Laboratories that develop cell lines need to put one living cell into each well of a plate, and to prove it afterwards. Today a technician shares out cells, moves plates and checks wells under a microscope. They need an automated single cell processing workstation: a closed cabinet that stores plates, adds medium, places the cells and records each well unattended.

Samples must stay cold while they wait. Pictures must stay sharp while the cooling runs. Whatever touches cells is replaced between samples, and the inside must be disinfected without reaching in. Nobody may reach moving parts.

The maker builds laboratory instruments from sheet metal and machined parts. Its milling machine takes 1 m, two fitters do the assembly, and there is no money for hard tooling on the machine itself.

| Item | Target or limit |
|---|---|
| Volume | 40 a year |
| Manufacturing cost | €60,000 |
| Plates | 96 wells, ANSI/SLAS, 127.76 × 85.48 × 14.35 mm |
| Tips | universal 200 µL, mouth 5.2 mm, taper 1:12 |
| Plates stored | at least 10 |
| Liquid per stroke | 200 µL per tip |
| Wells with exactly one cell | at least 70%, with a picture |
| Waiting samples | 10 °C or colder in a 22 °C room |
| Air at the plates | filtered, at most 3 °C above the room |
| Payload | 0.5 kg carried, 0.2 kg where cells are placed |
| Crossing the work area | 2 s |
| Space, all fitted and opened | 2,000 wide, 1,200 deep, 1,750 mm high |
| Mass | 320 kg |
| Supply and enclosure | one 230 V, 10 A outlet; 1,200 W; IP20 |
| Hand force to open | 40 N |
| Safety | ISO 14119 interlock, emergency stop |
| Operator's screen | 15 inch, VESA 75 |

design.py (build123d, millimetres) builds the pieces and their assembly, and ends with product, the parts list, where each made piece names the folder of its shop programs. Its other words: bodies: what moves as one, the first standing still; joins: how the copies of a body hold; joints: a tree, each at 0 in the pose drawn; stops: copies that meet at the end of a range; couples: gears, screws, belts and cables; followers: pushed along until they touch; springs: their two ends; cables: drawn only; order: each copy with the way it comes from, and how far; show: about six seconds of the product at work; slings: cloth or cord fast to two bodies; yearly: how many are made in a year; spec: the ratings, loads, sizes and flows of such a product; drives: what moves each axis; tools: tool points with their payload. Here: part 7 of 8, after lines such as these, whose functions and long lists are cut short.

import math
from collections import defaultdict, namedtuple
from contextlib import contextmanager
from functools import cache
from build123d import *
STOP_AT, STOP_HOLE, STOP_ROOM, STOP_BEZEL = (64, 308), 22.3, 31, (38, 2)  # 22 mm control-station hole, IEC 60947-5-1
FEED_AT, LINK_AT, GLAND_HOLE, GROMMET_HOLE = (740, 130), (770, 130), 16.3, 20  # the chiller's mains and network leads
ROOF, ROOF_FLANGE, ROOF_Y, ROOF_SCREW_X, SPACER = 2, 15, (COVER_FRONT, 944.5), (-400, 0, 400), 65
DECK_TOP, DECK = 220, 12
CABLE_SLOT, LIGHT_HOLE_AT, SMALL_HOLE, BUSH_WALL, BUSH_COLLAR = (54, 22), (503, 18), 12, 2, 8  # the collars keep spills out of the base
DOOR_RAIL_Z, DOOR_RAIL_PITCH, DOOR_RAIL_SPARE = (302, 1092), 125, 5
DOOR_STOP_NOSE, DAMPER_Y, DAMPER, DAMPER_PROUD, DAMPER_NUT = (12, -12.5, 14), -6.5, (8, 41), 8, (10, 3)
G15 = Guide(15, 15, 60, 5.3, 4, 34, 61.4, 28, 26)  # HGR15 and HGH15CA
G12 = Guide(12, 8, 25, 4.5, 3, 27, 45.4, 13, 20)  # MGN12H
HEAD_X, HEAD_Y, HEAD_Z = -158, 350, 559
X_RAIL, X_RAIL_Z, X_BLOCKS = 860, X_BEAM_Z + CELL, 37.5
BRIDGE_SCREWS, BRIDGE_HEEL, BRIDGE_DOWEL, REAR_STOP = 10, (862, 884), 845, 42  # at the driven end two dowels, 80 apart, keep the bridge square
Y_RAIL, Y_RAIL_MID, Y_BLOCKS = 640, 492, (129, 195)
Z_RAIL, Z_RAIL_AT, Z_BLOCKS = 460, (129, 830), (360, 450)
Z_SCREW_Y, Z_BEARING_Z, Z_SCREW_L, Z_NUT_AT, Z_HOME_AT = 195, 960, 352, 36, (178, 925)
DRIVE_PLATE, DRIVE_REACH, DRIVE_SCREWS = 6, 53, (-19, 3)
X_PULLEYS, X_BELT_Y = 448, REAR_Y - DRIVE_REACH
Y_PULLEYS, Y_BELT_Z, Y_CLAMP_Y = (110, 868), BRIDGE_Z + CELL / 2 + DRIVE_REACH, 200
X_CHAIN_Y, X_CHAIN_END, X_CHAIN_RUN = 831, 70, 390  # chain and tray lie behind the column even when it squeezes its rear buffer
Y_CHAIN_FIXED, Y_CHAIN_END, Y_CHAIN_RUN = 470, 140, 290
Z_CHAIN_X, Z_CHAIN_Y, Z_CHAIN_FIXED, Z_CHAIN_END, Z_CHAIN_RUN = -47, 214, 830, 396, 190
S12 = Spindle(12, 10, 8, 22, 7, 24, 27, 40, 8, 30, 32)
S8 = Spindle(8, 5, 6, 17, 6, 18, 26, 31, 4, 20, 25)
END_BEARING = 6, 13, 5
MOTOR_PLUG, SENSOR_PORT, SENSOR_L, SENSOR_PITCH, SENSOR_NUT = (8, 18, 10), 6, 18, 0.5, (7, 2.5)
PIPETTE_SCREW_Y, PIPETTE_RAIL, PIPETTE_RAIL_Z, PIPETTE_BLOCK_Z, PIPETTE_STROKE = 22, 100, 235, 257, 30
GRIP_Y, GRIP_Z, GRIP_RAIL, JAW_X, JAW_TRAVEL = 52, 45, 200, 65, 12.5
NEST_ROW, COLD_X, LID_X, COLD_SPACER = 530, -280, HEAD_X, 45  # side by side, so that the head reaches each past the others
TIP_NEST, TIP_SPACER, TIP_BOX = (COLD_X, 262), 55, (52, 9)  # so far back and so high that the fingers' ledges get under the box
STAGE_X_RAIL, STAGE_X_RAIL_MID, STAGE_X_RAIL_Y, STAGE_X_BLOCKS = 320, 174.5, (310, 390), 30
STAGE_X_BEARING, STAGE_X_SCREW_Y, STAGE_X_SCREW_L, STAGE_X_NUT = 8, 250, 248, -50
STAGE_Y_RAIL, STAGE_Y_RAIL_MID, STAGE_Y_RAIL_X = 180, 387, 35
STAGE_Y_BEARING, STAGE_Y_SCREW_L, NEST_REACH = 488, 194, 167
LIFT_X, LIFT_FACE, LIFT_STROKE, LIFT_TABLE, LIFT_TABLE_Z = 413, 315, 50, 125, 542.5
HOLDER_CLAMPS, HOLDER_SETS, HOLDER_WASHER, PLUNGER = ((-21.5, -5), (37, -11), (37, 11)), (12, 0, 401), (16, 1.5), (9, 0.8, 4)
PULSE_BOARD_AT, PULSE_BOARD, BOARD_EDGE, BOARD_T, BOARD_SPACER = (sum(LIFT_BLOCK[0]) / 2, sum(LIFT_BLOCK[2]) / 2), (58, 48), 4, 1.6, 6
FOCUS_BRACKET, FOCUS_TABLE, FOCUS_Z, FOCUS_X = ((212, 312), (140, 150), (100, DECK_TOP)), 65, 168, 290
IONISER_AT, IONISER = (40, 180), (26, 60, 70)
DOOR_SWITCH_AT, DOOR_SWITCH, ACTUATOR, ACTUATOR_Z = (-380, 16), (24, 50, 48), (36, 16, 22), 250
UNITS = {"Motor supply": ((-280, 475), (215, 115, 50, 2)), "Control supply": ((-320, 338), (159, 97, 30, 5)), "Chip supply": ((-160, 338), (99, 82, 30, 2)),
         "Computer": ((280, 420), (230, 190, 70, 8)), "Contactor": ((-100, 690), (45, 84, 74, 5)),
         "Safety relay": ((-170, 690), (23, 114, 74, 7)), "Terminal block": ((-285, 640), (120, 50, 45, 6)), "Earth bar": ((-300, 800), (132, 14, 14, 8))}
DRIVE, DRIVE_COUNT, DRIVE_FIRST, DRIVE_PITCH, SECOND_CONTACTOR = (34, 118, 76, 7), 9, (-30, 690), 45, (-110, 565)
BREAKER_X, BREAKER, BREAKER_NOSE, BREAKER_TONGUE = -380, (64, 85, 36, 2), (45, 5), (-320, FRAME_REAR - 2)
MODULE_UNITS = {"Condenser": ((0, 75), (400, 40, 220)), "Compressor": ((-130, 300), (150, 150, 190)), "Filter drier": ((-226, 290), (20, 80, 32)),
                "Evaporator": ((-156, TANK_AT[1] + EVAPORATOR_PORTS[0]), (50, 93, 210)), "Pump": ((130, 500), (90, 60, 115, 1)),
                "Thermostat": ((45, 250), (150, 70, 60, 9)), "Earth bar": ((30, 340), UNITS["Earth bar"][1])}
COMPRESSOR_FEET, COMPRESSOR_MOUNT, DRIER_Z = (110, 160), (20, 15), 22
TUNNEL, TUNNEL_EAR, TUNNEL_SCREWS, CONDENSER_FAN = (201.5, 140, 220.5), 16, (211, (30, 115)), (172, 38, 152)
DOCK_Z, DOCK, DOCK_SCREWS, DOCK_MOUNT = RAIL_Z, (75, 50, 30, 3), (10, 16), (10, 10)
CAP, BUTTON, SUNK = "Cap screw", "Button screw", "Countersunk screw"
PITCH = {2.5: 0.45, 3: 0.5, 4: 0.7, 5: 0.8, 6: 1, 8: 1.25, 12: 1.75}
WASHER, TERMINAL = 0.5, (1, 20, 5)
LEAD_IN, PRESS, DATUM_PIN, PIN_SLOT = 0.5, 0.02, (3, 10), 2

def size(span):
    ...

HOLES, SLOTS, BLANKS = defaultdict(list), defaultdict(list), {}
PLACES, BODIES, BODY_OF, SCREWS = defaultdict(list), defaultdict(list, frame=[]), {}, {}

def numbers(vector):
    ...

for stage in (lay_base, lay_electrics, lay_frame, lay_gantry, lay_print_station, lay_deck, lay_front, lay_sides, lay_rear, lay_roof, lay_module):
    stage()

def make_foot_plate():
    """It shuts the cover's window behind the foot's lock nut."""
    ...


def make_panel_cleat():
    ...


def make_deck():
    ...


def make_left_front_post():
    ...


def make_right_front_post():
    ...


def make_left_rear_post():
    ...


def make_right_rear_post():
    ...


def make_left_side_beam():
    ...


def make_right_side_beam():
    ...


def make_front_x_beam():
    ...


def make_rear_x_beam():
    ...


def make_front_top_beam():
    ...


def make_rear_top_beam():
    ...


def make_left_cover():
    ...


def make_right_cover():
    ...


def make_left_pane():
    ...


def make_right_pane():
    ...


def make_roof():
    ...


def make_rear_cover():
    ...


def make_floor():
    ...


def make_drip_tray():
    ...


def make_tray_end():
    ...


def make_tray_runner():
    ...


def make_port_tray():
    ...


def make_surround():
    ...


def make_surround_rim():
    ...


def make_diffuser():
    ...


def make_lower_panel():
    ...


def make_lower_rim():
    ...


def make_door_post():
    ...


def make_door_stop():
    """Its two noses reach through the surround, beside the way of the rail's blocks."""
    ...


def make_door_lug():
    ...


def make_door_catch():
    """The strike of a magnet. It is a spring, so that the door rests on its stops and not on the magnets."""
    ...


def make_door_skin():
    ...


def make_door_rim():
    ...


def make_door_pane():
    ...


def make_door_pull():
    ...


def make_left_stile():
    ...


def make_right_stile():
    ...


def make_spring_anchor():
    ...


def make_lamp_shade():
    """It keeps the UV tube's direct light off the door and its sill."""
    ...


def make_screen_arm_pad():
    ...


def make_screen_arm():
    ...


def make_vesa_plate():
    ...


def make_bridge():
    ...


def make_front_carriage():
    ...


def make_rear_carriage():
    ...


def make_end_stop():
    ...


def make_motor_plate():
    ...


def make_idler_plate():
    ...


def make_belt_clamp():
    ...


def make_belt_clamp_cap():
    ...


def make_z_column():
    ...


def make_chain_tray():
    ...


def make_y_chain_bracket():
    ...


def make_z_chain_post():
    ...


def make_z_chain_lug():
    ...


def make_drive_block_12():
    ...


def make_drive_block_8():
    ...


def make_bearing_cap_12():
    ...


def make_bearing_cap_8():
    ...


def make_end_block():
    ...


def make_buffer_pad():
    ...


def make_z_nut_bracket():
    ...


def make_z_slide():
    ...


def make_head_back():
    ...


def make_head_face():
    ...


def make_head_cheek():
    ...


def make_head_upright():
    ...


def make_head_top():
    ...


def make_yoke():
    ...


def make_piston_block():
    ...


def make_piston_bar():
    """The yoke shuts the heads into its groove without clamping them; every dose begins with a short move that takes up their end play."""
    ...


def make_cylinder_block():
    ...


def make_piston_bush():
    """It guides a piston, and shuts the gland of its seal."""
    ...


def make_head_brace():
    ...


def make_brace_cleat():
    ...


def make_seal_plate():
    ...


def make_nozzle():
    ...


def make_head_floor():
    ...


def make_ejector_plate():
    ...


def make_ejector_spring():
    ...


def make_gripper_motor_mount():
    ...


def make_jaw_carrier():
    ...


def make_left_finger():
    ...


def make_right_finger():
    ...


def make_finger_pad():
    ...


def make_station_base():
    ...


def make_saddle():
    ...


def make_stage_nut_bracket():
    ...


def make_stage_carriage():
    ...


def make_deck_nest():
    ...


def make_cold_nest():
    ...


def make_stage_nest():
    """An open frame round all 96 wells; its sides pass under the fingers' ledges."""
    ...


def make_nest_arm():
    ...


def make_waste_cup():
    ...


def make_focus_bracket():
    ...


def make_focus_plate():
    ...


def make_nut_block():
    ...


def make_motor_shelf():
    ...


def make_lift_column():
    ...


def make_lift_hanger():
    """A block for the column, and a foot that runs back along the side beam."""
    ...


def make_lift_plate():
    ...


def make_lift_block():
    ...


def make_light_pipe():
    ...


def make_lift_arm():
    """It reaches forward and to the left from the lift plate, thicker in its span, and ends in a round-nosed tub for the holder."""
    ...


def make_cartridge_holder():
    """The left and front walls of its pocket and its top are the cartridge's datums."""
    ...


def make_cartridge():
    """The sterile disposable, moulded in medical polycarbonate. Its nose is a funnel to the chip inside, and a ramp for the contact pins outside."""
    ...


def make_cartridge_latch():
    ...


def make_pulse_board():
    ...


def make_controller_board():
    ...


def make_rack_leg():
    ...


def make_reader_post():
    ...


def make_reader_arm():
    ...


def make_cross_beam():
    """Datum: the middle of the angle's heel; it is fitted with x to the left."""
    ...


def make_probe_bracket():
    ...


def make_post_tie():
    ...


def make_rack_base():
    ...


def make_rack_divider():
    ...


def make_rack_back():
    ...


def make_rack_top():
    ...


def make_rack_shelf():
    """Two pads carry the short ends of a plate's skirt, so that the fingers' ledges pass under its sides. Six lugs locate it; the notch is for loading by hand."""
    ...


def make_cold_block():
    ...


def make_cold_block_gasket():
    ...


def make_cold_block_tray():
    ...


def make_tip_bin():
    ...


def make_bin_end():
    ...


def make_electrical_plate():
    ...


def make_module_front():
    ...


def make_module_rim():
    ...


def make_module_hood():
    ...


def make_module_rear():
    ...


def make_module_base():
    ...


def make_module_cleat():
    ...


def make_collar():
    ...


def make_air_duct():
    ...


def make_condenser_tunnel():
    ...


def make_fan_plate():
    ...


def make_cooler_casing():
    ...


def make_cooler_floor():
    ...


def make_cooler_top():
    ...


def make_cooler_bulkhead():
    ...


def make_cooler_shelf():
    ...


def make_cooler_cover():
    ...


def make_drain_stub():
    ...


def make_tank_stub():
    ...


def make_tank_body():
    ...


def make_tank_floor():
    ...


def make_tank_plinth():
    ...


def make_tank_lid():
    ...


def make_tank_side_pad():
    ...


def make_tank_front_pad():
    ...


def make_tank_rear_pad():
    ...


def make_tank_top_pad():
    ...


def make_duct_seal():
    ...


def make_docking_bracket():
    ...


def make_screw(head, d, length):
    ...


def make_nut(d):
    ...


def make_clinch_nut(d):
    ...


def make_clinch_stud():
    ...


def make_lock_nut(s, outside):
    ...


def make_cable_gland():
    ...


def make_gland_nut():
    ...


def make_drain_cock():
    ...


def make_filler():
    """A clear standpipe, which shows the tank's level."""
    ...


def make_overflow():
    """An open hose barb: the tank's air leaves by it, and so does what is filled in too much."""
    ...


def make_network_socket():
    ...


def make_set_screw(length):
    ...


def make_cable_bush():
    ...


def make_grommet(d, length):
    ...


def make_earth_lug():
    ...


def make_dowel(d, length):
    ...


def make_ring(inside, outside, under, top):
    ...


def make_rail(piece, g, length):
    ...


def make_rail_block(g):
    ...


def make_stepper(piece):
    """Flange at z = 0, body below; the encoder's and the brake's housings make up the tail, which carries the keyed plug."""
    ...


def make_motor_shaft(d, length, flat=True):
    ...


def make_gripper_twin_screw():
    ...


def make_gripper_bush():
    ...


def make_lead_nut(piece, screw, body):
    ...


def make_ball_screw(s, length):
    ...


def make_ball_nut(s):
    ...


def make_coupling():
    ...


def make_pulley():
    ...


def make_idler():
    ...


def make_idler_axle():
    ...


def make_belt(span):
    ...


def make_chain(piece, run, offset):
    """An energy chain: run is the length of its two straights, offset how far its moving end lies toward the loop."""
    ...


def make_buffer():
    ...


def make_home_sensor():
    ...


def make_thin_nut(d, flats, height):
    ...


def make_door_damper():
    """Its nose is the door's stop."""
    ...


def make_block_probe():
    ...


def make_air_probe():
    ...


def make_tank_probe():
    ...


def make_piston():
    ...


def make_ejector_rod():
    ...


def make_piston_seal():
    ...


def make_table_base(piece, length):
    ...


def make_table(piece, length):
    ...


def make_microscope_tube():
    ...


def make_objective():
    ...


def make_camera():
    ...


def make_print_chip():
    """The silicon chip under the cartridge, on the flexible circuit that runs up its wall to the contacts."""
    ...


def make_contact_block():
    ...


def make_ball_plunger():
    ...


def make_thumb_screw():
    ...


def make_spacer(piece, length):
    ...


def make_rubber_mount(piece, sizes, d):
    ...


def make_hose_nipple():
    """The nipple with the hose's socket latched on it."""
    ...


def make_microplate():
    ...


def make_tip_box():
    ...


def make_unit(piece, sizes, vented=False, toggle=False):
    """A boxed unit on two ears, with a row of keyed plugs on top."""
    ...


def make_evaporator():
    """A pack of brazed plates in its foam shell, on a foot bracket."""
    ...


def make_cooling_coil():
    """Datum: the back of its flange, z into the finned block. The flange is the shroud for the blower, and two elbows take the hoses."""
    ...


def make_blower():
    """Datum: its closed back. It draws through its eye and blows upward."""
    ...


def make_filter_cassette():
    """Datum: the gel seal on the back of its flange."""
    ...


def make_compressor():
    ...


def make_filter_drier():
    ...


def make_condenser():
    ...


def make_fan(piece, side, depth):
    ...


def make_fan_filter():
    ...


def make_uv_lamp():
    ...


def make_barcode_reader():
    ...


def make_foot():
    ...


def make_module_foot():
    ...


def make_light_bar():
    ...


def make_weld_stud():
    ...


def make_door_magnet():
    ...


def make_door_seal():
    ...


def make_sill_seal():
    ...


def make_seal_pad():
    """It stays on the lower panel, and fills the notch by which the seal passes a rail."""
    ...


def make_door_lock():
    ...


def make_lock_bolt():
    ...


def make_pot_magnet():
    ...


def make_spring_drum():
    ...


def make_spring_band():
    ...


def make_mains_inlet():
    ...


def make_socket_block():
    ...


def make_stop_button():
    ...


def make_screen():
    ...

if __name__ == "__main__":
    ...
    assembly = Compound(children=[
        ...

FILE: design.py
        *[at * make_foot_plate() for at in PLACES["Foot plate"]],  # Foot plate
        *[at * make_panel_cleat() for at in PLACES["Panel cleat"]],  # Panel cleat
        *[at * make_deck() for at in PLACES["Deck"]],  # Deck
        *[at * make_door_post() for at in PLACES["Door post"]],  # Door post
        *[at * make_door_stop() for at in PLACES["Door stop"]],  # Door stop
        *[at * make_door_lug() for at in PLACES["Door lug"]],  # Door lug
        *[at * make_left_stile() for at in PLACES["Left stile"]],  # Left stile
        *[at * make_right_stile() for at in PLACES["Right stile"]],  # Right stile
        *[at * make_spring_anchor() for at in PLACES["Spring anchor"]],  # Spring anchor
        *[at * make_door_pull() for at in PLACES["Door pull"]],  # Door pull
        *[at * make_screen_arm_pad() for at in PLACES["Screen arm pad"]],  # Screen arm pad
        *[at * make_left_front_post() for at in PLACES["Left front post"]],  # Left front post
        *[at * make_right_front_post() for at in PLACES["Right front post"]],  # Right front post
        *[at * make_left_rear_post() for at in PLACES["Left rear post"]],  # Left rear post
        *[at * make_right_rear_post() for at in PLACES["Right rear post"]],  # Right rear post
        *[at * make_left_side_beam() for at in PLACES["Left side beam"]],  # Left side beam
        *[at * make_right_side_beam() for at in PLACES["Right side beam"]],  # Right side beam
        *[at * make_front_x_beam() for at in PLACES["Front X beam"]],  # Front X beam
        *[at * make_rear_x_beam() for at in PLACES["Rear X beam"]],  # Rear X beam
        *[at * make_front_top_beam() for at in PLACES["Front top beam"]],  # Front top beam
        *[at * make_rear_top_beam() for at in PLACES["Rear top beam"]],  # Rear top beam
        *[at * make_bridge() for at in PLACES["Bridge"]],  # Bridge
        *[at * make_rack_leg() for at in PLACES["Rack leg"]],  # Rack leg
        *[at * make_reader_post() for at in PLACES["Reader post"]],  # Reader post
        *[at * make_reader_arm() for at in PLACES["Reader arm"]],  # Reader arm
        *[at * make_cross_beam() for at in PLACES["Cross beam"]],  # Cross beam
        *[at * make_probe_bracket() for at in PLACES["Probe bracket"]],  # Probe bracket
        *[at * make_post_tie() for at in PLACES["Post tie"]],  # Post tie
        *[at * make_left_cover() for at in PLACES["Left cover"]],  # Left cover
        *[at * make_right_cover() for at in PLACES["Right cover"]],  # Right cover
        *[at * make_drip_tray() for at in PLACES["Drip tray"]],  # Drip tray
        *[at * make_tray_end() for at in PLACES["Tray end"]],  # Tray end
        *[at * make_tray_runner() for at in PLACES["Tray runner"]],  # Tray runner
        *[at * make_port_tray() for at in PLACES["Port tray"]],  # Port tray
        *[at * make_module_front() for at in PLACES["Module front"]],  # Module front
        *[at * make_module_rim() for at in PLACES["Module rim"]],  # Module rim
        *[at * make_module_hood() for at in PLACES["Module hood"]],  # Module hood
        *[at * make_module_rear() for at in PLACES["Module rear"]],  # Module rear
        *[at * make_module_cleat() for at in PLACES["Module cleat"]],  # Module cleat
        *[at * make_collar() for at in PLACES["Collar"]],  # Collar
        *[at * make_air_duct() for at in PLACES["Air duct"]],  # Air duct
        *[at * make_condenser_tunnel() for at in PLACES["Condenser tunnel"]],  # Condenser tunnel
        *[at * make_fan_plate() for at in PLACES["Fan plate"]],  # Fan plate
        *[at * make_cooler_casing() for at in PLACES["Cooler casing"]],  # Cooler casing
        *[at * make_cooler_floor() for at in PLACES["Cooler floor"]],  # Cooler floor
        *[at * make_cooler_top() for at in PLACES["Cooler top"]],  # Cooler top
        *[at * make_cooler_bulkhead() for at in PLACES["Cooler bulkhead"]],  # Cooler bulkhead
        *[at * make_cooler_shelf() for at in PLACES["Cooler shelf"]],  # Cooler shelf
        *[at * make_cooler_cover() for at in PLACES["Cooler cover"]],  # Cooler cover
        *[at * make_drain_stub() for at in PLACES["Drain stub"]],  # Drain stub
        *[at * make_tank_stub() for at in PLACES["Tank stub"]],  # Tank stub
        *[at * make_tank_body() for at in PLACES["Tank body"]],  # Tank body
        *[at * make_tank_floor() for at in PLACES["Tank floor"]],  # Tank floor
        *[at * make_tank_plinth() for at in PLACES["Tank plinth"]],  # Tank plinth
        *[at * make_tank_lid() for at in PLACES["Tank lid"]],  # Tank lid
        *[at * make_tank_side_pad() for at in PLACES["Tank side pad"]],  # Tank side pad
        *[at * make_tank_front_pad() for at in PLACES["Tank front pad"]],  # Tank front pad
        *[at * make_tank_rear_pad() for at in PLACES["Tank rear pad"]],  # Tank rear pad
        *[at * make_tank_top_pad() for at in PLACES["Tank top pad"]],  # Tank top pad
        *[at * make_docking_bracket() for at in PLACES["Docking bracket"]],  # Docking bracket
        *[at * make_chain_tray() for at in PLACES["Chain tray"]],  # Chain tray
        *[at * make_y_chain_bracket() for at in PLACES["Y chain bracket"]],  # Y chain bracket
        *[at * make_door_catch() for at in PLACES["Door catch"]],  # Door catch
        *[at * make_electrical_plate() for at in PLACES["Electrical plate"]],  # Electrical plate
        *[at * make_tip_bin() for at in PLACES["Tip bin"]],  # Tip bin
        *[at * make_bin_end() for at in PLACES["Bin end"]],  # Bin end
        *[at * make_lamp_shade() for at in PLACES["Lamp shade"]],  # Lamp shade
        *[at * make_surround() for at in PLACES["Surround"]],  # Surround
        *[at * make_surround_rim() for at in PLACES["Surround rim"]],  # Surround rim
        *[at * make_lower_panel() for at in PLACES["Lower panel"]],  # Lower panel
        *[at * make_lower_rim() for at in PLACES["Lower rim"]],  # Lower rim
        *[at * make_roof() for at in PLACES["Roof"]],  # Roof
        *[at * make_floor() for at in PLACES["Floor"]],  # Floor
        *[at * make_module_base() for at in PLACES["Module base"]],  # Module base
        *[at * make_door_skin() for at in PLACES["Door skin"]],  # Door skin
        *[at * make_door_rim() for at in PLACES["Door rim"]],  # Door rim
        *[at * make_screen_arm() for at in PLACES["Screen arm"]],  # Screen arm
        *[at * make_vesa_plate() for at in PLACES["VESA plate"]],  # VESA plate
        *[at * make_rear_cover() for at in PLACES["Rear cover"]],  # Rear cover
        *[at * make_door_pane() for at in PLACES["Door pane"]],  # Door pane
        *[at * make_left_pane() for at in PLACES["Left pane"]],  # Left pane
        *[at * make_right_pane() for at in PLACES["Right pane"]],  # Right pane
        *[at * make_diffuser() for at in PLACES["Diffuser"]],  # Diffuser
        *[at * make_front_carriage() for at in PLACES["Front carriage"]],  # Front carriage
        *[at * make_rear_carriage() for at in PLACES["Rear carriage"]],  # Rear carriage
        *[at * make_end_stop() for at in PLACES["End stop"]],  # End stop
        *[at * make_motor_plate() for at in PLACES["Motor plate"]],  # Motor plate
        *[at * make_idler_plate() for at in PLACES["Idler plate"]],  # Idler plate
        *[at * make_belt_clamp() for at in PLACES["Belt clamp"]],  # Belt clamp
        *[at * make_belt_clamp_cap() for at in PLACES["Belt clamp cap"]],  # Belt clamp cap
        *[at * make_head_face() for at in PLACES["Head face"]],  # Head face
        *[at * make_head_cheek() for at in PLACES["Head cheek"]],  # Head cheek
        *[at * make_head_upright() for at in PLACES["Head upright"]],  # Head upright
        *[at * make_head_top() for at in PLACES["Head top"]],  # Head top
        *[at * make_yoke() for at in PLACES["Yoke"]],  # Yoke
        *[at * make_piston_block() for at in PLACES["Piston block"]],  # Piston block
        *[at * make_piston_bar() for at in PLACES["Piston bar"]],  # Piston bar
        *[at * make_cylinder_block() for at in PLACES["Cylinder block"]],  # Cylinder block
        *[at * make_seal_plate() for at in PLACES["Seal plate"]],  # Seal plate
        *[at * make_head_brace() for at in PLACES["Head brace"]],  # Head brace
        *[at * make_brace_cleat() for at in PLACES["Brace cleat"]],  # Brace cleat
        *[at * make_head_floor() for at in PLACES["Head floor"]],  # Head floor
        *[at * make_ejector_plate() for at in PLACES["Ejector plate"]],  # Ejector plate
        *[at * make_left_finger() for at in PLACES["Left finger"]],  # Left finger
        *[at * make_right_finger() for at in PLACES["Right finger"]],  # Right finger
        *[at * make_lift_hanger() for at in PLACES["Lift hanger"]],  # Lift hanger
        *[at * make_deck_nest() for at in PLACES["Deck nest"]],  # Deck nest
        *[at * make_cold_nest() for at in PLACES["Cold nest"]],  # Cold nest
        *[at * make_cold_block() for at in PLACES["Cold block"]],  # Cold block
        *[at * make_cold_block_tray() for at in PLACES["Cold block tray"]],  # Cold block tray

        *[at * make_z_column() for at in PLACES["Z column"]],  # Z column
        *[at * make_z_chain_post() for at in PLACES["Z chain post"]],  # Z chain post
        *[at * make_z_chain_lug() for at in PLACES["Z chain lug"]],  # Z chain lug
        *[at * make_drive_block_12() for at in PLACES["Drive block 12"]],  # Drive block 12
        *[at * make_drive_block_8() for at in PLACES["Drive block 8"]],  # Drive block 8
        *[at * make_bearing_cap_12() for at in PLACES["Bearing cap 12"]],  # Bearing cap 12
        *[at * make_bearing_cap_8() for at in PLACES["Bearing cap 8"]],  # Bearing cap 8
        *[at * make_end_block() for at in PLACES["End block"]],  # End block
        *[at * make_z_nut_bracket() for at in PLACES["Z nut bracket"]],  # Z nut bracket
        *[at * make_z_slide() for at in PLACES["Z slide"]],  # Z slide
        *[at * make_head_back() for at in PLACES["Head back"]],  # Head back
        *[at * make_gripper_motor_mount() for at in PLACES["Gripper motor mount"]],  # Gripper motor mount
        *[at * make_jaw_carrier() for at in PLACES["Jaw carrier"]],  # Jaw carrier
        *[at * make_station_base() for at in PLACES["Station base"]],  # Station base
        *[at * make_saddle() for at in PLACES["Saddle"]],  # Saddle
        *[at * make_stage_nut_bracket() for at in PLACES["Stage nut bracket"]],  # Stage nut bracket
        *[at * make_stage_carriage() for at in PLACES["Stage carriage"]],  # Stage carriage
        *[at * make_stage_nest() for at in PLACES["Stage nest"]],  # Stage nest
        *[at * make_nest_arm() for at in PLACES["Nest arm"]],  # Nest arm
        *[at * make_focus_bracket() for at in PLACES["Focus bracket"]],  # Focus bracket
        *[at * make_focus_plate() for at in PLACES["Focus plate"]],  # Focus plate
        *[at * make_nut_block() for at in PLACES["Nut block"]],  # Nut block
        *[at * make_motor_shelf() for at in PLACES["Motor shelf"]],  # Motor shelf
        *[at * make_lift_column() for at in PLACES["Lift column"]],  # Lift column
        *[at * make_lift_plate() for at in PLACES["Lift plate"]],  # Lift plate
        *[at * make_lift_block() for at in PLACES["Lift block"]],  # Lift block
        *[at * make_light_pipe() for at in PLACES["Light pipe"]],  # Light pipe
        *[at * make_lift_arm() for at in PLACES["Lift arm"]],  # Lift arm
        *[at * make_cartridge_holder() for at in PLACES["Cartridge holder"]],  # Cartridge holder
        *[at * make_cartridge_latch() for at in PLACES["Cartridge latch"]],  # Cartridge latch
        *[at * make_rack_base() for at in PLACES["Rack base"]],  # Rack base
        *[at * make_rack_divider() for at in PLACES["Rack divider"]],  # Rack divider
        *[at * make_rack_back() for at in PLACES["Rack back"]],  # Rack back
        *[at * make_rack_top() for at in PLACES["Rack top"]],  # Rack top
        *[at * make_rack_shelf() for at in PLACES["Rack shelf"]],  # Rack shelf
        *[at * make_nozzle() for at in PLACES["Nozzle"]],  # Nozzle
        *[at * make_ejector_spring() for at in PLACES["Ejector spring"]],  # Ejector spring
        *[at * make_buffer_pad() for at in PLACES["Buffer pad"]],  # Buffer pad
        *[at * make_cold_block_gasket() for at in PLACES["Cold block gasket"]],  # Cold block gasket
        *[at * make_finger_pad() for at in PLACES["Finger pad"]],  # Finger pad
        *[at * make_duct_seal() for at in PLACES["Duct seal"]],  # Duct seal
        *[at * make_waste_cup() for at in PLACES["Waste cup"]],  # Waste cup
        *[at * make_piston_bush() for at in PLACES["Piston bush"]],  # Piston bush
        *[at * make_cartridge() for at in PLACES["Cartridge"]],  # Cartridge
        *[at * make_pulse_board() for at in PLACES["Pulse board"]],  # Pulse board
        *[at * make_controller_board() for at in PLACES["Controller board"]],  # Controller board
        *[at * make_set_screw(4) for at in PLACES["Set screw M3x4"]],  # Set screw M3x4
        *[at * make_set_screw(6) for at in PLACES["Set screw M3x6"]],  # Set screw M3x6
        *[at * make_set_screw(10) for at in PLACES["Set screw M3x10"]],  # Set screw M3x10
        *[at * make_nut(4) for at in PLACES["Nut M4"]],  # Nut M4
        *[at * make_nut(6) for at in PLACES["Nut M6"]],  # Nut M6
        *[at * make_nut(8) for at in PLACES["Nut M8"]],  # Nut M8
        *[at * make_nut(12) for at in PLACES["Nut M12"]],  # Nut M12
        *[at * make_clinch_nut(3) for at in PLACES["Clinch nut M3"]],  # Clinch nut M3
        *[at * make_clinch_nut(4) for at in PLACES["Clinch nut M4"]],  # Clinch nut M4
        *[at * make_clinch_stud() for at in PLACES["Clinch stud"]],  # Clinch stud
        *[at * make_dowel(*DATUM_PIN) for at in PLACES["Dowel 3x10"]],  # Dowel 3x10
        *[at * make_dowel(3, 24) for at in PLACES["Dowel 3x24"]],  # Dowel 3x24
        *[at * make_dowel(3, 30) for at in PLACES["Dowel 3x30"]],  # Dowel 3x30
        *[at * make_dowel(4, 16) for at in PLACES["Dowel 4x16"]],  # Dowel 4x16
        *[at * make_dowel(5, 20) for at in PLACES["Dowel 5x20"]],  # Dowel 5x20
        *[at * make_dowel(6, 24) for at in PLACES["Dowel 6x24"]],  # Dowel 6x24
        *[at * make_piston_seal() for at in PLACES["Piston seal"]],  # Piston seal
        *[at * make_ring(END_BEARING[0], 8.2, 0, END_BEARING[2]) for at in PLACES["End bearing inner"]],  # End bearing inner
        *[at * make_ring(8.3, END_BEARING[1], 0, END_BEARING[2]) for at in PLACES["End bearing outer"]],  # End bearing outer
        *[at * make_cable_bush() for at in PLACES["Cable bush"]],  # Cable bush
        *[at * make_grommet(SMALL_HOLE, DECK) for at in PLACES["Grommet"]],  # Grommet
        *[at * make_grommet(GROMMET_HOLE, 5) for at in PLACES["Wall grommet"]],  # Wall grommet
        *[at * make_cable_gland() for at in PLACES["Cable gland"]],  # Cable gland
        *[at * make_gland_nut() for at in PLACES["Gland nut"]],  # Gland nut
        *[at * make_drain_cock() for at in PLACES["Drain cock"]],  # Drain cock
        *[at * make_filler() for at in PLACES["Filler"]],  # Filler
        *[at * make_overflow() for at in PLACES["Overflow"]],  # Overflow
        *[at * make_network_socket() for at in PLACES["Network socket"]],  # Network socket
        *[at * make_ring(4.3, 8, 0, WASHER) for at in PLACES["Toothed washer"]],  # Toothed washer
        *[at * make_earth_lug() for at in PLACES["Earth lug"]],  # Earth lug
        *[at * make_piston() for at in PLACES["Piston"]],  # Piston
        *[at * make_ejector_rod() for at in PLACES["Ejector rod"]],  # Ejector rod
        *[at * make_foot() for at in PLACES["Foot"]],  # Foot
        *[at * make_module_foot() for at in PLACES["Module foot"]],  # Module foot
        *[at * make_rail("X rail", G15, X_RAIL) for at in PLACES["X rail"]],  # X rail
        *[at * make_rail("Y rail", G15, Y_RAIL) for at in PLACES["Y rail"]],  # Y rail
        *[at * make_rail("Z rail", G15, Z_RAIL) for at in PLACES["Z rail"]],  # Z rail
        *[at * make_rail_block(G15) for at in PLACES["Rail block 15"]],  # Rail block 15
        *[at * make_rail("Gripper rail", G12, GRIP_RAIL) for at in PLACES["Gripper rail"]],  # Gripper rail
        *[at * make_rail("Pipette rail", G12, PIPETTE_RAIL) for at in PLACES["Pipette rail"]],  # Pipette rail
        *[at * make_rail("Stage X rail", G12, STAGE_X_RAIL) for at in PLACES["Stage X rail"]],  # Stage X rail
        *[at * make_rail("Stage Y rail", G12, STAGE_Y_RAIL) for at in PLACES["Stage Y rail"]],  # Stage Y rail
        *[at * make_rail("Door rail", G12, size(DOOR_RAIL_Z)) for at in PLACES["Door rail"]],  # Door rail
        *[at * make_rail_block(G12) for at in PLACES["Rail block 12"]],  # Rail block 12
        *[at * make_stepper("Gantry motor") for at in PLACES["Gantry motor"]],  # Gantry motor
        *[at * make_motor_shaft(8, 24) for at in PLACES["Gantry motor shaft"]],  # Gantry motor shaft
        *[at * make_stepper("X motor") for at in PLACES["X motor"]],  # X motor
        *[at * make_motor_shaft(8, 24) for at in PLACES["X motor shaft"]],  # X motor shaft
        *[at * make_pulley() for at in PLACES["Pulley"]],  # Pulley
        *[at * make_idler() for at in PLACES["Idler"]],  # Idler
        *[at * make_idler_axle() for at in PLACES["Idler axle"]],  # Idler axle
        *[at * make_belt(2 * X_PULLEYS) for at in PLACES["X belt"]],  # X belt
        *[at * make_belt(size(Y_PULLEYS)) for at in PLACES["Y belt"]],  # Y belt
        *[at * make_buffer() for at in PLACES["Buffer"]],  # Buffer
        *[at * make_home_sensor() for at in PLACES["Home sensor"]],  # Home sensor
        *[at * make_thin_nut(5, *SENSOR_NUT) for at in PLACES["Sensor nut"]],  # Sensor nut
        *[at * make_chain("X chain", X_CHAIN_RUN, -HEAD_X) for at in PLACES["X chain"]],  # X chain
        *[at * make_chain("Y chain", Y_CHAIN_RUN, Y_CHAIN_FIXED - HEAD_Y - Y_CHAIN_END) for at in PLACES["Y chain"]],  # Y chain
        *[at * make_chain("Z chain", Z_CHAIN_RUN, Z_CHAIN_FIXED - HEAD_Z - Z_CHAIN_END) for at in PLACES["Z chain"]],  # Z chain
        *[at * make_stepper("Z motor") for at in PLACES["Z motor"]],  # Z motor
        *[at * make_motor_shaft(5, 22) for at in PLACES["Z motor shaft"]],  # Z motor shaft
        *[at * make_stepper("Stage motor") for at in PLACES["Stage motor"]],  # Stage motor
        *[at * make_motor_shaft(5, 22) for at in PLACES["Stage motor shaft"]],  # Stage motor shaft
        *[at * make_coupling() for at in PLACES["Coupling"]],  # Coupling
        *[at * make_ball_screw(S12, Z_SCREW_L) for at in PLACES["Z ball screw"]],  # Z ball screw
        *[at * make_ball_nut(S12) for at in PLACES["Ball nut 12"]],  # Ball nut 12
        *[at * make_ball_screw(S8, STAGE_X_SCREW_L) for at in PLACES["Stage X ball screw"]],  # Stage X ball screw
        *[at * make_ball_screw(S8, STAGE_Y_SCREW_L) for at in PLACES["Stage Y ball screw"]],  # Stage Y ball screw
        *[at * make_ball_nut(S8) for at in PLACES["Ball nut 8"]],  # Ball nut 8
        *[at * make_ring(S12.journal, 12.5, 0, S12.width) for at in PLACES["Thrust bearing inner 12"]],  # Thrust bearing inner 12
        *[at * make_ring(12.6, S12.outer, 0, S12.width) for at in PLACES["Thrust bearing outer 12"]],  # Thrust bearing outer 12
        *[at * make_ring(S8.journal, 9.5, 0, S8.width) for at in PLACES["Thrust bearing inner 8"]],  # Thrust bearing inner 8
        *[at * make_ring(9.6, S8.outer, 0, S8.width) for at in PLACES["Thrust bearing outer 8"]],  # Thrust bearing outer 8
        *[at * make_lock_nut(S12, 12.4) for at in PLACES["Lock nut 12"]],  # Lock nut 12
        *[at * make_lock_nut(S8, 9.4) for at in PLACES["Lock nut 8"]],  # Lock nut 8
        *[at * make_stepper("Gripper motor") for at in PLACES["Gripper motor"]],  # Gripper motor
        *[at * make_gripper_twin_screw() for at in PLACES["Gripper twin screw"]],  # Gripper twin screw
        *[at * make_lead_nut("Gripper nut", 6, 9) for at in PLACES["Gripper nut"]],  # Gripper nut
        *[at * make_gripper_bush() for at in PLACES["Gripper bush"]],  # Gripper bush
        *[at * make_stepper("Pipette motor") for at in PLACES["Pipette motor"]],  # Pipette motor
        *[at * make_motor_shaft(8, 102, False) for at in PLACES["Pipette lead screw"]],  # Pipette lead screw
        *[at * make_lead_nut("Pipette nut", 8, 10) for at in PLACES["Pipette nut"]],  # Pipette nut
        *[at * make_stepper("Lift motor") for at in PLACES["Lift motor"]],  # Lift motor
        *[at * make_motor_shaft(6, 116, False) for at in PLACES["Lift lead screw"]],  # Lift lead screw
        *[at * make_lead_nut("Lift nut", 6, 9) for at in PLACES["Lift nut"]],  # Lift nut
        *[at * make_stepper("Focus motor") for at in PLACES["Focus motor"]],  # Focus motor
        *[at * make_motor_shaft(6, 66, False) for at in PLACES["Focus lead screw"]],  # Focus lead screw
        *[at * make_lead_nut("Focus nut", 6, 9) for at in PLACES["Focus nut"]],  # Focus nut
        *[at * make_table_base("Lift table base", LIFT_TABLE) for at in PLACES["Lift table base"]],  # Lift table base
        *[at * make_table("Lift table", LIFT_TABLE) for at in PLACES["Lift table"]],  # Lift table
        *[at * make_table_base("Focus table base", FOCUS_TABLE) for at in PLACES["Focus table base"]],  # Focus table base
        *[at * make_table("Focus table", FOCUS_TABLE) for at in PLACES["Focus table"]],  # Focus table
        *[at * make_microscope_tube() for at in PLACES["Microscope tube"]],  # Microscope tube
        *[at * make_objective() for at in PLACES["Objective"]],  # Objective
        *[at * make_camera() for at in PLACES["Camera"]],  # Camera
        *[at * make_print_chip() for at in PLACES["Print chip"]],  # Print chip
        *[at * make_contact_block() for at in PLACES["Contact block"]],  # Contact block
        *[at * make_ball_plunger() for at in PLACES["Ball plunger"]],  # Ball plunger
        *[at * make_ring(4.3, HOLDER_WASHER[0], 0, HOLDER_WASHER[1]) for at in PLACES["Wide washer"]],  # Wide washer
        *[at * make_thumb_screw() for at in PLACES["Thumb screw"]],  # Thumb screw
        *[at * make_ring(3.2, 6, 0, BOARD_SPACER) for at in PLACES["Board spacer"]],  # Board spacer
        *[at * make_spacer("Spacer", SPACER) for at in PLACES["Spacer"]],  # Spacer
        *[at * make_spacer("Tip nest spacer", TIP_SPACER) for at in PLACES["Tip nest spacer"]],  # Tip nest spacer
        *[at * make_spacer("Cold block spacer", COLD_SPACER) for at in PLACES["Cold block spacer"]],  # Cold block spacer
        *[at * make_spacer("Stop spacer", REAR_STOP) for at in PLACES["Stop spacer"]],  # Stop spacer
        *[at * make_hose_nipple() for at in PLACES["Hose nipple"]],  # Hose nipple
        *[at * make_block_probe() for at in PLACES["Block probe"]],  # Block probe
        *[at * make_air_probe() for at in PLACES["Air probe"]],  # Air probe
        *[at * make_tank_probe() for at in PLACES["Tank probe"]],  # Tank probe
        *[at * make_microplate() for at in PLACES["Microplate"]],  # Microplate
        *[at * make_tip_box() for at in PLACES["Tip box"]],  # Tip box
        *[at * make_barcode_reader() for at in PLACES["Barcode reader"]],  # Barcode reader
        *[at * make_unit("Ioniser", IONISER, True) for at in PLACES["Ioniser"]],  # Ioniser
        *[at * make_unit("Door switch", (*DOOR_SWITCH, 1)) for at in PLACES["Door switch"]],  # Door switch
        *[at * make_door_magnet() for at in PLACES["Door magnet"]],  # Door magnet
        *[at * make_door_lock() for at in PLACES["Door lock"]],  # Door lock
        *[at * make_lock_bolt() for at in PLACES["Lock bolt"]],  # Lock bolt
        *[at * make_door_seal() for at in PLACES["Door seal"]],  # Door seal
        *[at * make_sill_seal() for at in PLACES["Sill seal"]],  # Sill seal
        *[at * make_seal_pad() for at in PLACES["Seal pad"]],  # Seal pad
        *[at * make_pot_magnet() for at in PLACES["Pot magnet"]],  # Pot magnet
        *[at * make_door_damper() for at in PLACES["Door damper"]],  # Door damper
        *[at * make_thin_nut(DAMPER[0], *DAMPER_NUT) for at in PLACES["Damper nut"]],  # Damper nut
        *[at * make_uv_lamp() for at in PLACES["UV lamp"]],  # UV lamp
        *[at * make_unit("Motor supply", UNITS["Motor supply"][1], True) for at in PLACES["Motor supply"]],  # Motor supply
        *[at * make_unit("Control supply", UNITS["Control supply"][1], True) for at in PLACES["Control supply"]],  # Control supply
        *[at * make_unit("Chip supply", UNITS["Chip supply"][1], True) for at in PLACES["Chip supply"]],  # Chip supply
        *[at * make_unit("Computer", UNITS["Computer"][1], True) for at in PLACES["Computer"]],  # Computer
        *[at * make_unit("Breaker", BREAKER, toggle=True) for at in PLACES["Breaker"]],  # Breaker
        *[at * make_unit("Contactor", UNITS["Contactor"][1]) for at in PLACES["Contactor"]],  # Contactor
        *[at * make_unit("Safety relay", UNITS["Safety relay"][1]) for at in PLACES["Safety relay"]],  # Safety relay
        *[at * make_unit("Terminal block", UNITS["Terminal block"][1]) for at in PLACES["Terminal block"]],  # Terminal block
        *[at * make_unit("Earth bar", UNITS["Earth bar"][1]) for at in PLACES["Earth bar"]],  # Earth bar
        *[at * make_unit("Stepper drive", DRIVE, True) for at in PLACES["Stepper drive"]],  # Stepper drive
        *[at * make_fan_filter() for at in PLACES["Fan filter"]],  # Fan filter
        *[at * make_fan("Base fan", 80, 25) for at in PLACES["Base fan"]],  # Base fan
        *[at * make_light_bar() for at in PLACES["Light bar"]],  # Light bar
        *[at * make_weld_stud() for at in PLACES["Weld stud"]],  # Weld stud
        *[at * make_spring_drum() for at in PLACES["Spring drum"]],  # Spring drum
        *[at * make_spring_band() for at in PLACES["Spring band"]],  # Spring band
        *[at * make_mains_inlet() for at in PLACES["Mains inlet"]],  # Mains inlet
        *[at * make_socket_block() for at in PLACES["Socket block"]],  # Socket block
        *[at * make_stop_button() for at in PLACES["Stop button"]],  # Stop button
        *[at * make_ring(STOP_HOLE, STOP_BEZEL[0], 0, STOP_BEZEL[1]) for at in PLACES["Stop button bezel"]],  # Stop button bezel
        *[at * make_ring(22, 29, 0, 6) for at in PLACES["Stop button nut"]],  # Stop button nut
        *[at * make_screen() for at in PLACES["Screen"]],  # Screen
        *[at * make_condenser() for at in PLACES["Condenser"]],  # Condenser
        *[at * make_fan("Condenser fan", *CONDENSER_FAN[:2]) for at in PLACES["Condenser fan"]],  # Condenser fan
        *[at * make_compressor() for at in PLACES["Compressor"]],  # Compressor
        *[at * make_rubber_mount("Compressor mount", COMPRESSOR_MOUNT, 5) for at in PLACES["Compressor mount"]],  # Compressor mount
        *[at * make_rubber_mount("Dock mount", DOCK_MOUNT, 4) for at in PLACES["Dock mount"]],  # Dock mount
        *[at * make_filter_drier() for at in PLACES["Filter drier"]],  # Filter drier
        *[at * make_evaporator() for at in PLACES["Evaporator"]],  # Evaporator
        *[at * make_unit("Thermostat", MODULE_UNITS["Thermostat"][1]) for at in PLACES["Thermostat"]],  # Thermostat
        *[at * make_unit("Pump", MODULE_UNITS["Pump"][1]) for at in PLACES["Pump"]],  # Pump
        *[at * make_cooling_coil() for at in PLACES["Cooling coil"]],  # Cooling coil
        *[at * make_blower() for at in PLACES["Blower"]],  # Blower
        *[at * make_filter_cassette() for at in PLACES["Filter cassette"]],  # Filter cassette
        *[at * make_screw(BUTTON, 3, 6) for at in PLACES["Button screw M3x6"]],  # Button screw M3x6
        *[at * make_screw(BUTTON, 3, 8) for at in PLACES["Button screw M3x8"]],  # Button screw M3x8
        *[at * make_screw(BUTTON, 3, 10) for at in PLACES["Button screw M3x10"]],  # Button screw M3x10
        *[at * make_screw(BUTTON, 3, 12) for at in PLACES["Button screw M3x12"]],  # Button screw M3x12
        *[at * make_screw(BUTTON, 4, 6) for at in PLACES["Button screw M4x6"]],  # Button screw M4x6
        *[at * make_screw(BUTTON, 4, 8) for at in PLACES["Button screw M4x8"]],  # Button screw M4x8
        *[at * make_screw(BUTTON, 4, 10) for at in PLACES["Button screw M4x10"]],  # Button screw M4x10
        *[at * make_screw(BUTTON, 4, 12) for at in PLACES["Button screw M4x12"]],  # Button screw M4x12
        *[at * make_screw(BUTTON, 4, 16) for at in PLACES["Button screw M4x16"]],  # Button screw M4x16
        *[at * make_screw(BUTTON, 4, 25) for at in PLACES["Button screw M4x25"]],  # Button screw M4x25
        *[at * make_screw(BUTTON, 5, 8) for at in PLACES["Button screw M5x8"]],  # Button screw M5x8
        *[at * make_screw(BUTTON, 5, 35) for at in PLACES["Button screw M5x35"]],  # Button screw M5x35
        *[at * make_screw(CAP, 2.5, 8) for at in PLACES["Cap screw M2.5x8"]],  # Cap screw M2.5x8
        *[at * make_screw(CAP, 2.5, 10) for at in PLACES["Cap screw M2.5x10"]],  # Cap screw M2.5x10
        *[at * make_screw(CAP, 3, 6) for at in PLACES["Cap screw M3x6"]],  # Cap screw M3x6
        *[at * make_screw(CAP, 3, 8) for at in PLACES["Cap screw M3x8"]],  # Cap screw M3x8
        *[at * make_screw(CAP, 3, 10) for at in PLACES["Cap screw M3x10"]],  # Cap screw M3x10
        *[at * make_screw(CAP, 3, 12) for at in PLACES["Cap screw M3x12"]],  # Cap screw M3x12
        *[at * make_screw(CAP, 3, 14) for at in PLACES["Cap screw M3x14"]],  # Cap screw M3x14
        *[at * make_screw(CAP, 3, 16) for at in PLACES["Cap screw M3x16"]],  # Cap screw M3x16
        *[at * make_screw(CAP, 3, 25) for at in PLACES["Cap screw M3x25"]],  # Cap screw M3x25
        *[at * make_screw(CAP, 4, 12) for at in PLACES["Cap screw M4x12"]],  # Cap screw M4x12
        *[at * make_screw(CAP, 4, 14) for at in PLACES["Cap screw M4x14"]],  # Cap screw M4x14
        *[at * make_screw(CAP, 4, 16) for at in PLACES["Cap screw M4x16"]],  # Cap screw M4x16
        *[at * make_screw(CAP, 4, 20) for at in PLACES["Cap screw M4x20"]],  # Cap screw M4x20
        *[at * make_screw(CAP, 4, 25) for at in PLACES["Cap screw M4x25"]],  # Cap screw M4x25
        *[at * make_screw(CAP, 4, 30) for at in PLACES["Cap screw M4x30"]],  # Cap screw M4x30
        *[at * make_screw(CAP, 4, 35) for at in PLACES["Cap screw M4x35"]],  # Cap screw M4x35
        *[at * make_screw(CAP, 4, 40) for at in PLACES["Cap screw M4x40"]],  # Cap screw M4x40
        *[at * make_screw(CAP, 4, 45) for at in PLACES["Cap screw M4x45"]],  # Cap screw M4x45
        *[at * make_screw(CAP, 5, 16) for at in PLACES["Cap screw M5x16"]],  # Cap screw M5x16
        *[at * make_screw(CAP, 5, 20) for at in PLACES["Cap screw M5x20"]],  # Cap screw M5x20
        *[at * make_screw(CAP, 5, 25) for at in PLACES["Cap screw M5x25"]],  # Cap screw M5x25
        *[at * make_screw(CAP, 5, 30) for at in PLACES["Cap screw M5x30"]],  # Cap screw M5x30
        *[at * make_screw(CAP, 6, 20) for at in PLACES["Cap screw M6x20"]],  # Cap screw M6x20
        *[at * make_screw(CAP, 8, 20) for at in PLACES["Cap screw M8x20"]],  # Cap screw M8x20
        *[at * make_screw(CAP, 8, 25) for at in PLACES["Cap screw M8x25"]],  # Cap screw M8x25
        *[at * make_screw(CAP, 8, 35) for at in PLACES["Cap screw M8x35"]],  # Cap screw M8x35
        *[at * make_screw(CAP, 8, 45) for at in PLACES["Cap screw M8x45"]],  # Cap screw M8x45
        *[at * make_screw(SUNK, 3, 8) for at in PLACES["Countersunk screw M3x8"]],  # Countersunk screw M3x8
        *[at * make_screw(SUNK, 3, 12) for at in PLACES["Countersunk screw M3x12"]],  # Countersunk screw M3x12
        *[at * make_screw(SUNK, 4, 16) for at in PLACES["Countersunk screw M4x16"]],  # Countersunk screw M4x16
    ])

# ======== Product ========

ALU, SHEET_ALU, PROFILE, STEEL, SHEET = "aluminium 6061-T6", "aluminium 5052-H32", "aluminium 6063-T6", "mild steel S235", "steel DC01"
SPRING, STAINLESS, TURNED, ACRYLIC, ACETAL = "spring steel", "stainless steel 304", "stainless steel 303", "acrylic", "acetal (POM)"
RUBBER, FOAM, POLYCARBONATE, LAMINATE = "rubber EPDM", "foam", "PC", "FR4"
GREY, WHITE, LILAC, DARK, SLATE = "#d2d2d4 paint", "#f2f2f0 paint", "#d8daee paint", "#3a3b3f paint", "#8a8c92 paint"
CLEAR, BLACK, BRIGHT, ZINC = "aluminium", "black anodised", "stainless steel", "zinc steel"
SMOKE, CYAN, SOFT, IVORY, AMBER, MASK = "#202226 clear", "#68c8d6 plastic", "black rubber", "white plastic", "dark grey plastic", "black plastic"


def made(material, finish, *pieces):
    return {piece: {"folder": piece.lower().replace(" ", "_"), "material": material, "finish": finish} for piece in pieces}


def male(d, start, end, pitch=None):
    return {"male": True, "d": d, "pitch": pitch or PITCH[d], "from": [0, 0, start], "to": [0, 0, end]}


def female(d, start, end, pitch=None):
    return {**male(d, start, end, pitch), "male": False}


def bought(piece, sold_as, finish=None, grams=None, *threads, **more):
    tapped = [{"male": False, "d": h.d, "pitch": PITCH[h.d], "from": numbers(h.at), "to": numbers(h.at + h.way * (h.depth + 1))} for h in HOLES[piece] if h.kind == "tapped"]
    given = {"bought": sold_as, "finish": finish, "grams": grams, "threads": [*threads, *tapped], **more}
    return {piece: {key: value for key, value in given.items() if value}}


product = {
    "name": "Automated single cell processing workstation",
    "yearly": 40,
    "pieces": {
        **made(STEEL, DARK, "Side rail", "Cross rail", "Rear rail", "Lip tab", "Floor rail", "Runner", "Floor bearer", "Leg", "Foot plate", "Panel cleat"),
        **made(ALU, CLEAR, "Deck", "Door post", "Door stop", "Door lug", "Left stile", "Right stile", "Spring anchor", "Door pull", "Screen arm pad", "Tray runner", "Cold block tray"),
        **made(PROFILE, BLACK, "Left front post", "Right front post", "Left rear post", "Right rear post", "Left side beam", "Right side beam", "Front X beam",
               "Rear X beam", "Front top beam", "Rear top beam", "Bridge", "Rack leg"),
        **made(PROFILE, CLEAR, "Reader post", "Drain stub"),
        **made(PROFILE, SLATE, "Cross beam"),
        **made(SHEET, GREY, "Left cover", "Right cover", "Drip tray", "Port tray", "Module front", "Module rim", "Module hood", "Module rear", "Module cleat",
               "Collar", "Docking bracket", "Tray end", "Air duct", "Condenser tunnel", "Fan plate"),
        **made(SHEET, DARK, "Chain tray", "Y chain bracket"),
        **made(SPRING, ZINC, "Door catch"),
        **made(SHEET_ALU, CLEAR, "Electrical plate", "Lamp shade", "Cooler casing", "Cooler floor", "Cooler top", "Cooler bulkhead", "Cooler shelf", "Cooler cover"),
        **made(STAINLESS, BRIGHT, "Tip bin", "Bin end", "Tank body", "Tank floor", "Tank lid", "Tank stub"),
        **made(SHEET_ALU, WHITE, "Surround", "Surround rim"),
        **made(SHEET_ALU, GREY, "Lower panel", "Lower rim", "Roof", "Floor", "Module base"),
        **made(SHEET_ALU, LILAC, "Door skin"),
        **made(PROFILE, LILAC, "Door rim"),
        **made(PROFILE, DARK, "Screen arm"),
        **made(SHEET_ALU, DARK, "VESA plate", "Rear cover"),
        **made(ACRYLIC, SMOKE, "Door pane", "Left pane", "Right pane"),
        **made(ACRYLIC, CYAN, "Diffuser"),
        **made(ACRYLIC, IVORY, "Light pipe"),
        **made(ALU, CLEAR, "Front carriage", "Rear carriage", "End stop", "Motor plate", "Idler plate", "Belt clamp", "Belt clamp cap", "Head face", "Brace cleat",
               "Head upright", "Head top", "Yoke", "Piston block", "Piston bar", "Cylinder block", "Seal plate", "Head floor", "Ejector plate", "Left finger",
               "Right finger", "Lift hanger", "Deck nest", "Cold nest", "Cold block", "Stage nest", "Nest arm", "Probe bracket"),
        **made(ALU, BLACK, "Z column", "Z chain post", "Z chain lug", "Drive block 12", "Drive block 8", "Bearing cap 12", "Bearing cap 8", "End block",
               "Z nut bracket", "Z slide", "Head back", "Gripper motor mount", "Jaw carrier", "Station base", "Saddle", "Stage nut bracket", "Stage carriage",
               "Lift block", "Post tie", "Focus bracket", "Focus plate", "Nut block", "Motor shelf", "Lift column", "Lift plate", "Lift arm", "Cartridge latch", "Rack base",
               "Rack divider", "Rack back", "Rack top", "Rack shelf", "Cartridge holder", "Head cheek", "Head brace", "Reader arm"),
        **made(TURNED, BRIGHT, "Nozzle"),
        **made(STAINLESS, BRIGHT, "Ejector spring"),
        **made(RUBBER, SOFT, "Buffer pad", "Cold block gasket"),
        **made(FOAM, SOFT, "Finger pad", "Duct seal", "Tank side pad", "Tank front pad", "Tank rear pad", "Tank top pad"),
        **made(ACETAL, IVORY, "Waste cup", "Piston bush", "Tank plinth"),

        **made(POLYCARBONATE, AMBER, "Cartridge"),
        **made(LAMINATE, MASK, "Pulse board", "Controller board"),
        **bought("Set screw M3x4", "ISO4026 M3x4"),
        **bought("Set screw M3x6", "ISO4026 M3x6"),
        **bought("Set screw M3x10", "ISO4026 M3x10"),
        **bought("Nut M4", "ISO4032 M4"),
        **bought("Nut M6", "ISO4032 M6"),
        **bought("Nut M8", "ISO4032 M8"),
        **bought("Nut M12", "ISO4032 M12"),
        **bought("Clinch nut M3", "CLINCH M3"),
        **bought("Clinch nut M4", "CLINCH M4"),
        **bought("Clinch stud", "STUD M4x8"),
        **bought("Dowel 3x10", "ISO2338 3x10"),
        **bought("Dowel 3x24", "ISO2338 3x24"),
        **bought("Dowel 3x30", "ISO2338 3x30"),
        **bought("Dowel 4x16", "ISO2338 4x16"),
        **bought("Dowel 5x20", "ISO2338 5x20"),
        **bought("Dowel 6x24", "ISO2338 6x24"),
        **bought("Piston seal", "ORING 3.5x1"),
        **bought("End bearing inner", "BEARING 686"),
        **bought("End bearing outer", "BEARING 686"),
        **bought("Cable bush", "oval cable bush 54 x 22 with an 8 mm collar, EPDM", "black rubber", 9),
        **bought("Grommet", "cable bush 12, EPDM", "black rubber", 1),
        **bought("Wall grommet", "cable bush 20, EPDM", "black rubber", 1.2),
        **bought("Cable gland", "cable gland M16 x 1.5, polyamide, for 5 to 10 mm", "black plastic", 8, male(16, -8, 0, 1.5)),
        **bought("Gland nut", "gland lock nut M16 x 1.5, polyamide", "black plastic", 1, female(16, 0, 5, 1.5)),
        **bought("Drain cock", "bulkhead drain cock M16 x 1.5, polypropylene, for an 8 mm hose", "white plastic", 12, male(16, -8, 0, 1.5)),
        **bought("Filler", "bulkhead filler M16 x 1.5 with sight tube and vented cap, for an 8 mm hose", "white plastic", 30, male(16, -8, 0, 1.5)),
        **bought("Overflow", "bulkhead hose connector M16 x 1.5, polypropylene, for an 8 mm hose", "white plastic", 6, male(16, -8, 0, 1.5)),
        **bought("Network socket", "panel socket M12, D-coded, on an M16 x 1.5 body", "nickel", 18, male(16, -8, 0, 1.5)),
        **bought("Toothed washer", "toothed lock washer DIN 6798 A 4.3", "zinc steel", 0.1),
        **bought("Earth lug", "ring terminal M4 for 2.5 mm2", "brass", 2),
        **bought("Piston", "headed pin DIN 1530 A, 3.5 x 63, stainless, ground and lapped", "stainless steel", 5),
        **bought("Ejector rod", "shoulder screw 4 x 70, M3, stainless", "stainless steel", 8, male(3, -3, 0)),
        **bought("Foot", "levelling foot 76, M12 x 60", "black rubber", 260, male(12, 34, 88)),
        **bought("Module foot", "levelling foot 49, M8 x 45", "dark grey plastic", 80, male(8, 32, 58)),
        **bought("X rail", "linear guide HGR15 with HGH15CA blocks", "steel", 1250),
        **bought("Y rail", "linear guide HGR15 with HGH15CA blocks", "steel", 930),
        **bought("Z rail", "linear guide HGR15 with HGH15CA blocks", "steel", 670),
        **bought("Rail block 15", "linear guide HGR15 with HGH15CA blocks", "steel", 180),
        **bought("Gripper rail", "linear guide MGN12 with MGN12H blocks", "steel", 130),
        **bought("Pipette rail", "linear guide MGN12 with MGN12H blocks", "steel", 65),
        **bought("Stage X rail", "linear guide MGN12 with MGN12H blocks", "steel", 210),
        **bought("Stage Y rail", "linear guide MGN12 with MGN12H blocks", "steel", 120),
        **bought("Door rail", "linear guide MGN12 with MGN12H blocks", "steel", 520),
        **bought("Rail block 12", "linear guide MGN12 with MGN12H blocks", "steel", 54),
        **bought("Gantry motor", "closed-loop stepper motor NEMA 23, 2 N m, 48 V 3 A, rotor 480 g cm2, multi-turn absolute encoder without battery", "black paint", 1150),
        **bought("Gantry motor shaft", "closed-loop stepper motor NEMA 23, 2 N m, 48 V 3 A, rotor 480 g cm2, multi-turn absolute encoder without battery", "steel", 17),
        **bought("X motor", "closed-loop stepper motor NEMA 23, 3 N m, 48 V 4 A, rotor 810 g cm2, multi-turn absolute encoder without battery", "black paint", 1700),
        **bought("X motor shaft", "closed-loop stepper motor NEMA 23, 3 N m, 48 V 4 A, rotor 810 g cm2, multi-turn absolute encoder without battery", "steel", 17),
        **bought("Pulley", "timing pulley HTD 3M, 20 teeth, bore 8", "aluminium", 15),
        **bought("Idler", "idler pulley HTD 3M, 20 teeth, on ball bearings and an M6 stud", "aluminium", 12),
        **bought("Idler axle", "idler pulley HTD 3M, 20 teeth, on ball bearings and an M6 stud", "steel", 14, male(6, 0, DRIVE_PLATE)),
        **bought("X belt", "timing belt HTD 3M x 9, polyurethane with steel cord", "black rubber", 42, material="TPU"),
        **bought("Y belt", "timing belt HTD 3M x 9, polyurethane with steel cord", "black rubber", 36, material="TPU"),
        **bought("Buffer", "polyurethane buffer 12 x 15, 90 Shore A, M4", "black rubber", 3.5, male(4, -6, 0)),
        **bought("Home sensor", "optical proximity switch M5 x 0.5, teachable from 1 to 50 mm, 24 V", "stainless steel", 4, male(5, 0, SENSOR_L, SENSOR_PITCH)),
        **bought("Sensor nut", "thin lock nut M5 x 0.5", "stainless steel", 0.4, female(5, 0, SENSOR_NUT[1], SENSOR_PITCH)),
        **bought("X chain", "one-piece clean-room energy chain 10 x 25, R38", "black plastic", 130, material="TPE"),
        **bought("Y chain", "one-piece clean-room energy chain 10 x 25, R38", "black plastic", 105, material="TPE"),
        **bought("Z chain", "one-piece clean-room energy chain 10 x 25, R38", "black plastic", 80, material="TPE"),
        **bought("Z motor", "closed-loop stepper motor NEMA 17, 0.5 N m, 48 V 2 A, multi-turn absolute encoder without battery, power-off brake 0.4 N m", "black paint", 560),
        **bought("Z motor shaft", "closed-loop stepper motor NEMA 17, 0.5 N m, 48 V 2 A, multi-turn absolute encoder without battery, power-off brake 0.4 N m", "steel", 6),
        **bought("Stage motor", "closed-loop stepper motor NEMA 17, 0.4 N m, 48 V 1.7 A, encoder", "black paint", 335),
        **bought("Stage motor shaft", "closed-loop stepper motor NEMA 17, 0.4 N m, 48 V 1.7 A, encoder", "steel", 6),
        **bought("Coupling", "bellows coupling 19 x 25, bores 5", "aluminium", 14),
        **bought("Z ball screw", "ball screw 12 x 10, C7, with machined ends", "steel", 300, male(8, -2 * S12.width - 6, -2 * S12.width, 1)),
        **bought("Ball nut 12", "ball screw 12 x 10, C7, with machined ends", "steel", 120),
        **bought("Stage X ball screw", "ball screw 8 x 5, C5, with machined ends", "steel", 100, male(6, -2 * S8.width - 6, -2 * S8.width, 0.75)),
        **bought("Stage Y ball screw", "ball screw 8 x 5, C5, with machined ends", "steel", 80, male(6, -2 * S8.width - 6, -2 * S8.width, 0.75)),
        **bought("Ball nut 8", "ball screw 8 x 5, C5, with machined ends", "steel", 50),
        **bought("Thrust bearing inner 12", "angular contact ball bearing 708A, 8 x 22 x 7", "steel", 4),
        **bought("Thrust bearing outer 12", "angular contact ball bearing 708A, 8 x 22 x 7", "steel", 8),
        **bought("Thrust bearing inner 8", "angular contact ball bearing 706A, 6 x 17 x 6", "steel", 2),
        **bought("Thrust bearing outer 8", "angular contact ball bearing 706A, 6 x 17 x 6", "steel", 4),
        **bought("Lock nut 12", "self-locking bearing nut M8 x 1", "blackened steel", 3, female(8, -5, 0, 1)),
        **bought("Lock nut 8", "self-locking bearing nut M6 x 0.75", "blackened steel", 2, female(6, -5, 0, 0.75)),
        **bought("Gripper motor", "stepper motor NEMA 11, 0.06 N m, 48 V 0.7 A, with left and right lead screw 6 x 2 and nuts", "black paint", 90),
        **bought("Gripper twin screw", "stepper motor NEMA 11, 0.06 N m, 48 V 0.7 A, with left and right lead screw 6 x 2 and nuts", "stainless steel", 70),
        **bought("Gripper nut", "stepper motor NEMA 11, 0.06 N m, 48 V 0.7 A, with left and right lead screw 6 x 2 and nuts", "brass", 10),
        **bought("Gripper bush", "flanged plain bearing 4 x 6 x 8, polymer", "ivory plastic", 1),
        **bought("Pipette motor", "stepper motor NEMA 17, 0.25 N m, 48 V 1.2 A, encoder, with lead screw 8 x 2 and nut", "black paint", 260),
        **bought("Pipette lead screw", "stepper motor NEMA 17, 0.25 N m, 48 V 1.2 A, encoder, with lead screw 8 x 2 and nut", "stainless steel", 47),
        **bought("Pipette nut", "stepper motor NEMA 17, 0.25 N m, 48 V 1.2 A, encoder, with lead screw 8 x 2 and nut", "brass", 10),
        **bought("Lift motor", "stepper motor NEMA 14, 0.2 N m, 48 V 1 A, encoder, with lead screw 6 x 2 and anti-backlash nut", "black paint", 195),
        **bought("Lift lead screw", "stepper motor NEMA 14, 0.2 N m, 48 V 1 A, encoder, with lead screw 6 x 2 and anti-backlash nut", "stainless steel", 30),
        **bought("Lift nut", "stepper motor NEMA 14, 0.2 N m, 48 V 1 A, encoder, with lead screw 6 x 2 and anti-backlash nut", "brass", 10),
        **bought("Focus motor", "stepper motor NEMA 14, 0.1 N m, 48 V 0.8 A, encoder, with lead screw 6 x 2 and anti-backlash nut", "black paint", 150),
        **bought("Focus lead screw", "stepper motor NEMA 14, 0.1 N m, 48 V 0.8 A, encoder, with lead screw 6 x 2 and anti-backlash nut", "stainless steel", 19),
        **bought("Focus nut", "stepper motor NEMA 14, 0.1 N m, 48 V 0.8 A, encoder, with lead screw 6 x 2 and anti-backlash nut", "brass", 10),
        **bought("Lift table base", "crossed-roller slide table 50 x 125", "blackened steel", 430),
        **bought("Lift table", "crossed-roller slide table 50 x 125", "blackened steel", 430),
        **bought("Focus table base", "crossed-roller slide table 50 x 65", "blackened steel", 220),
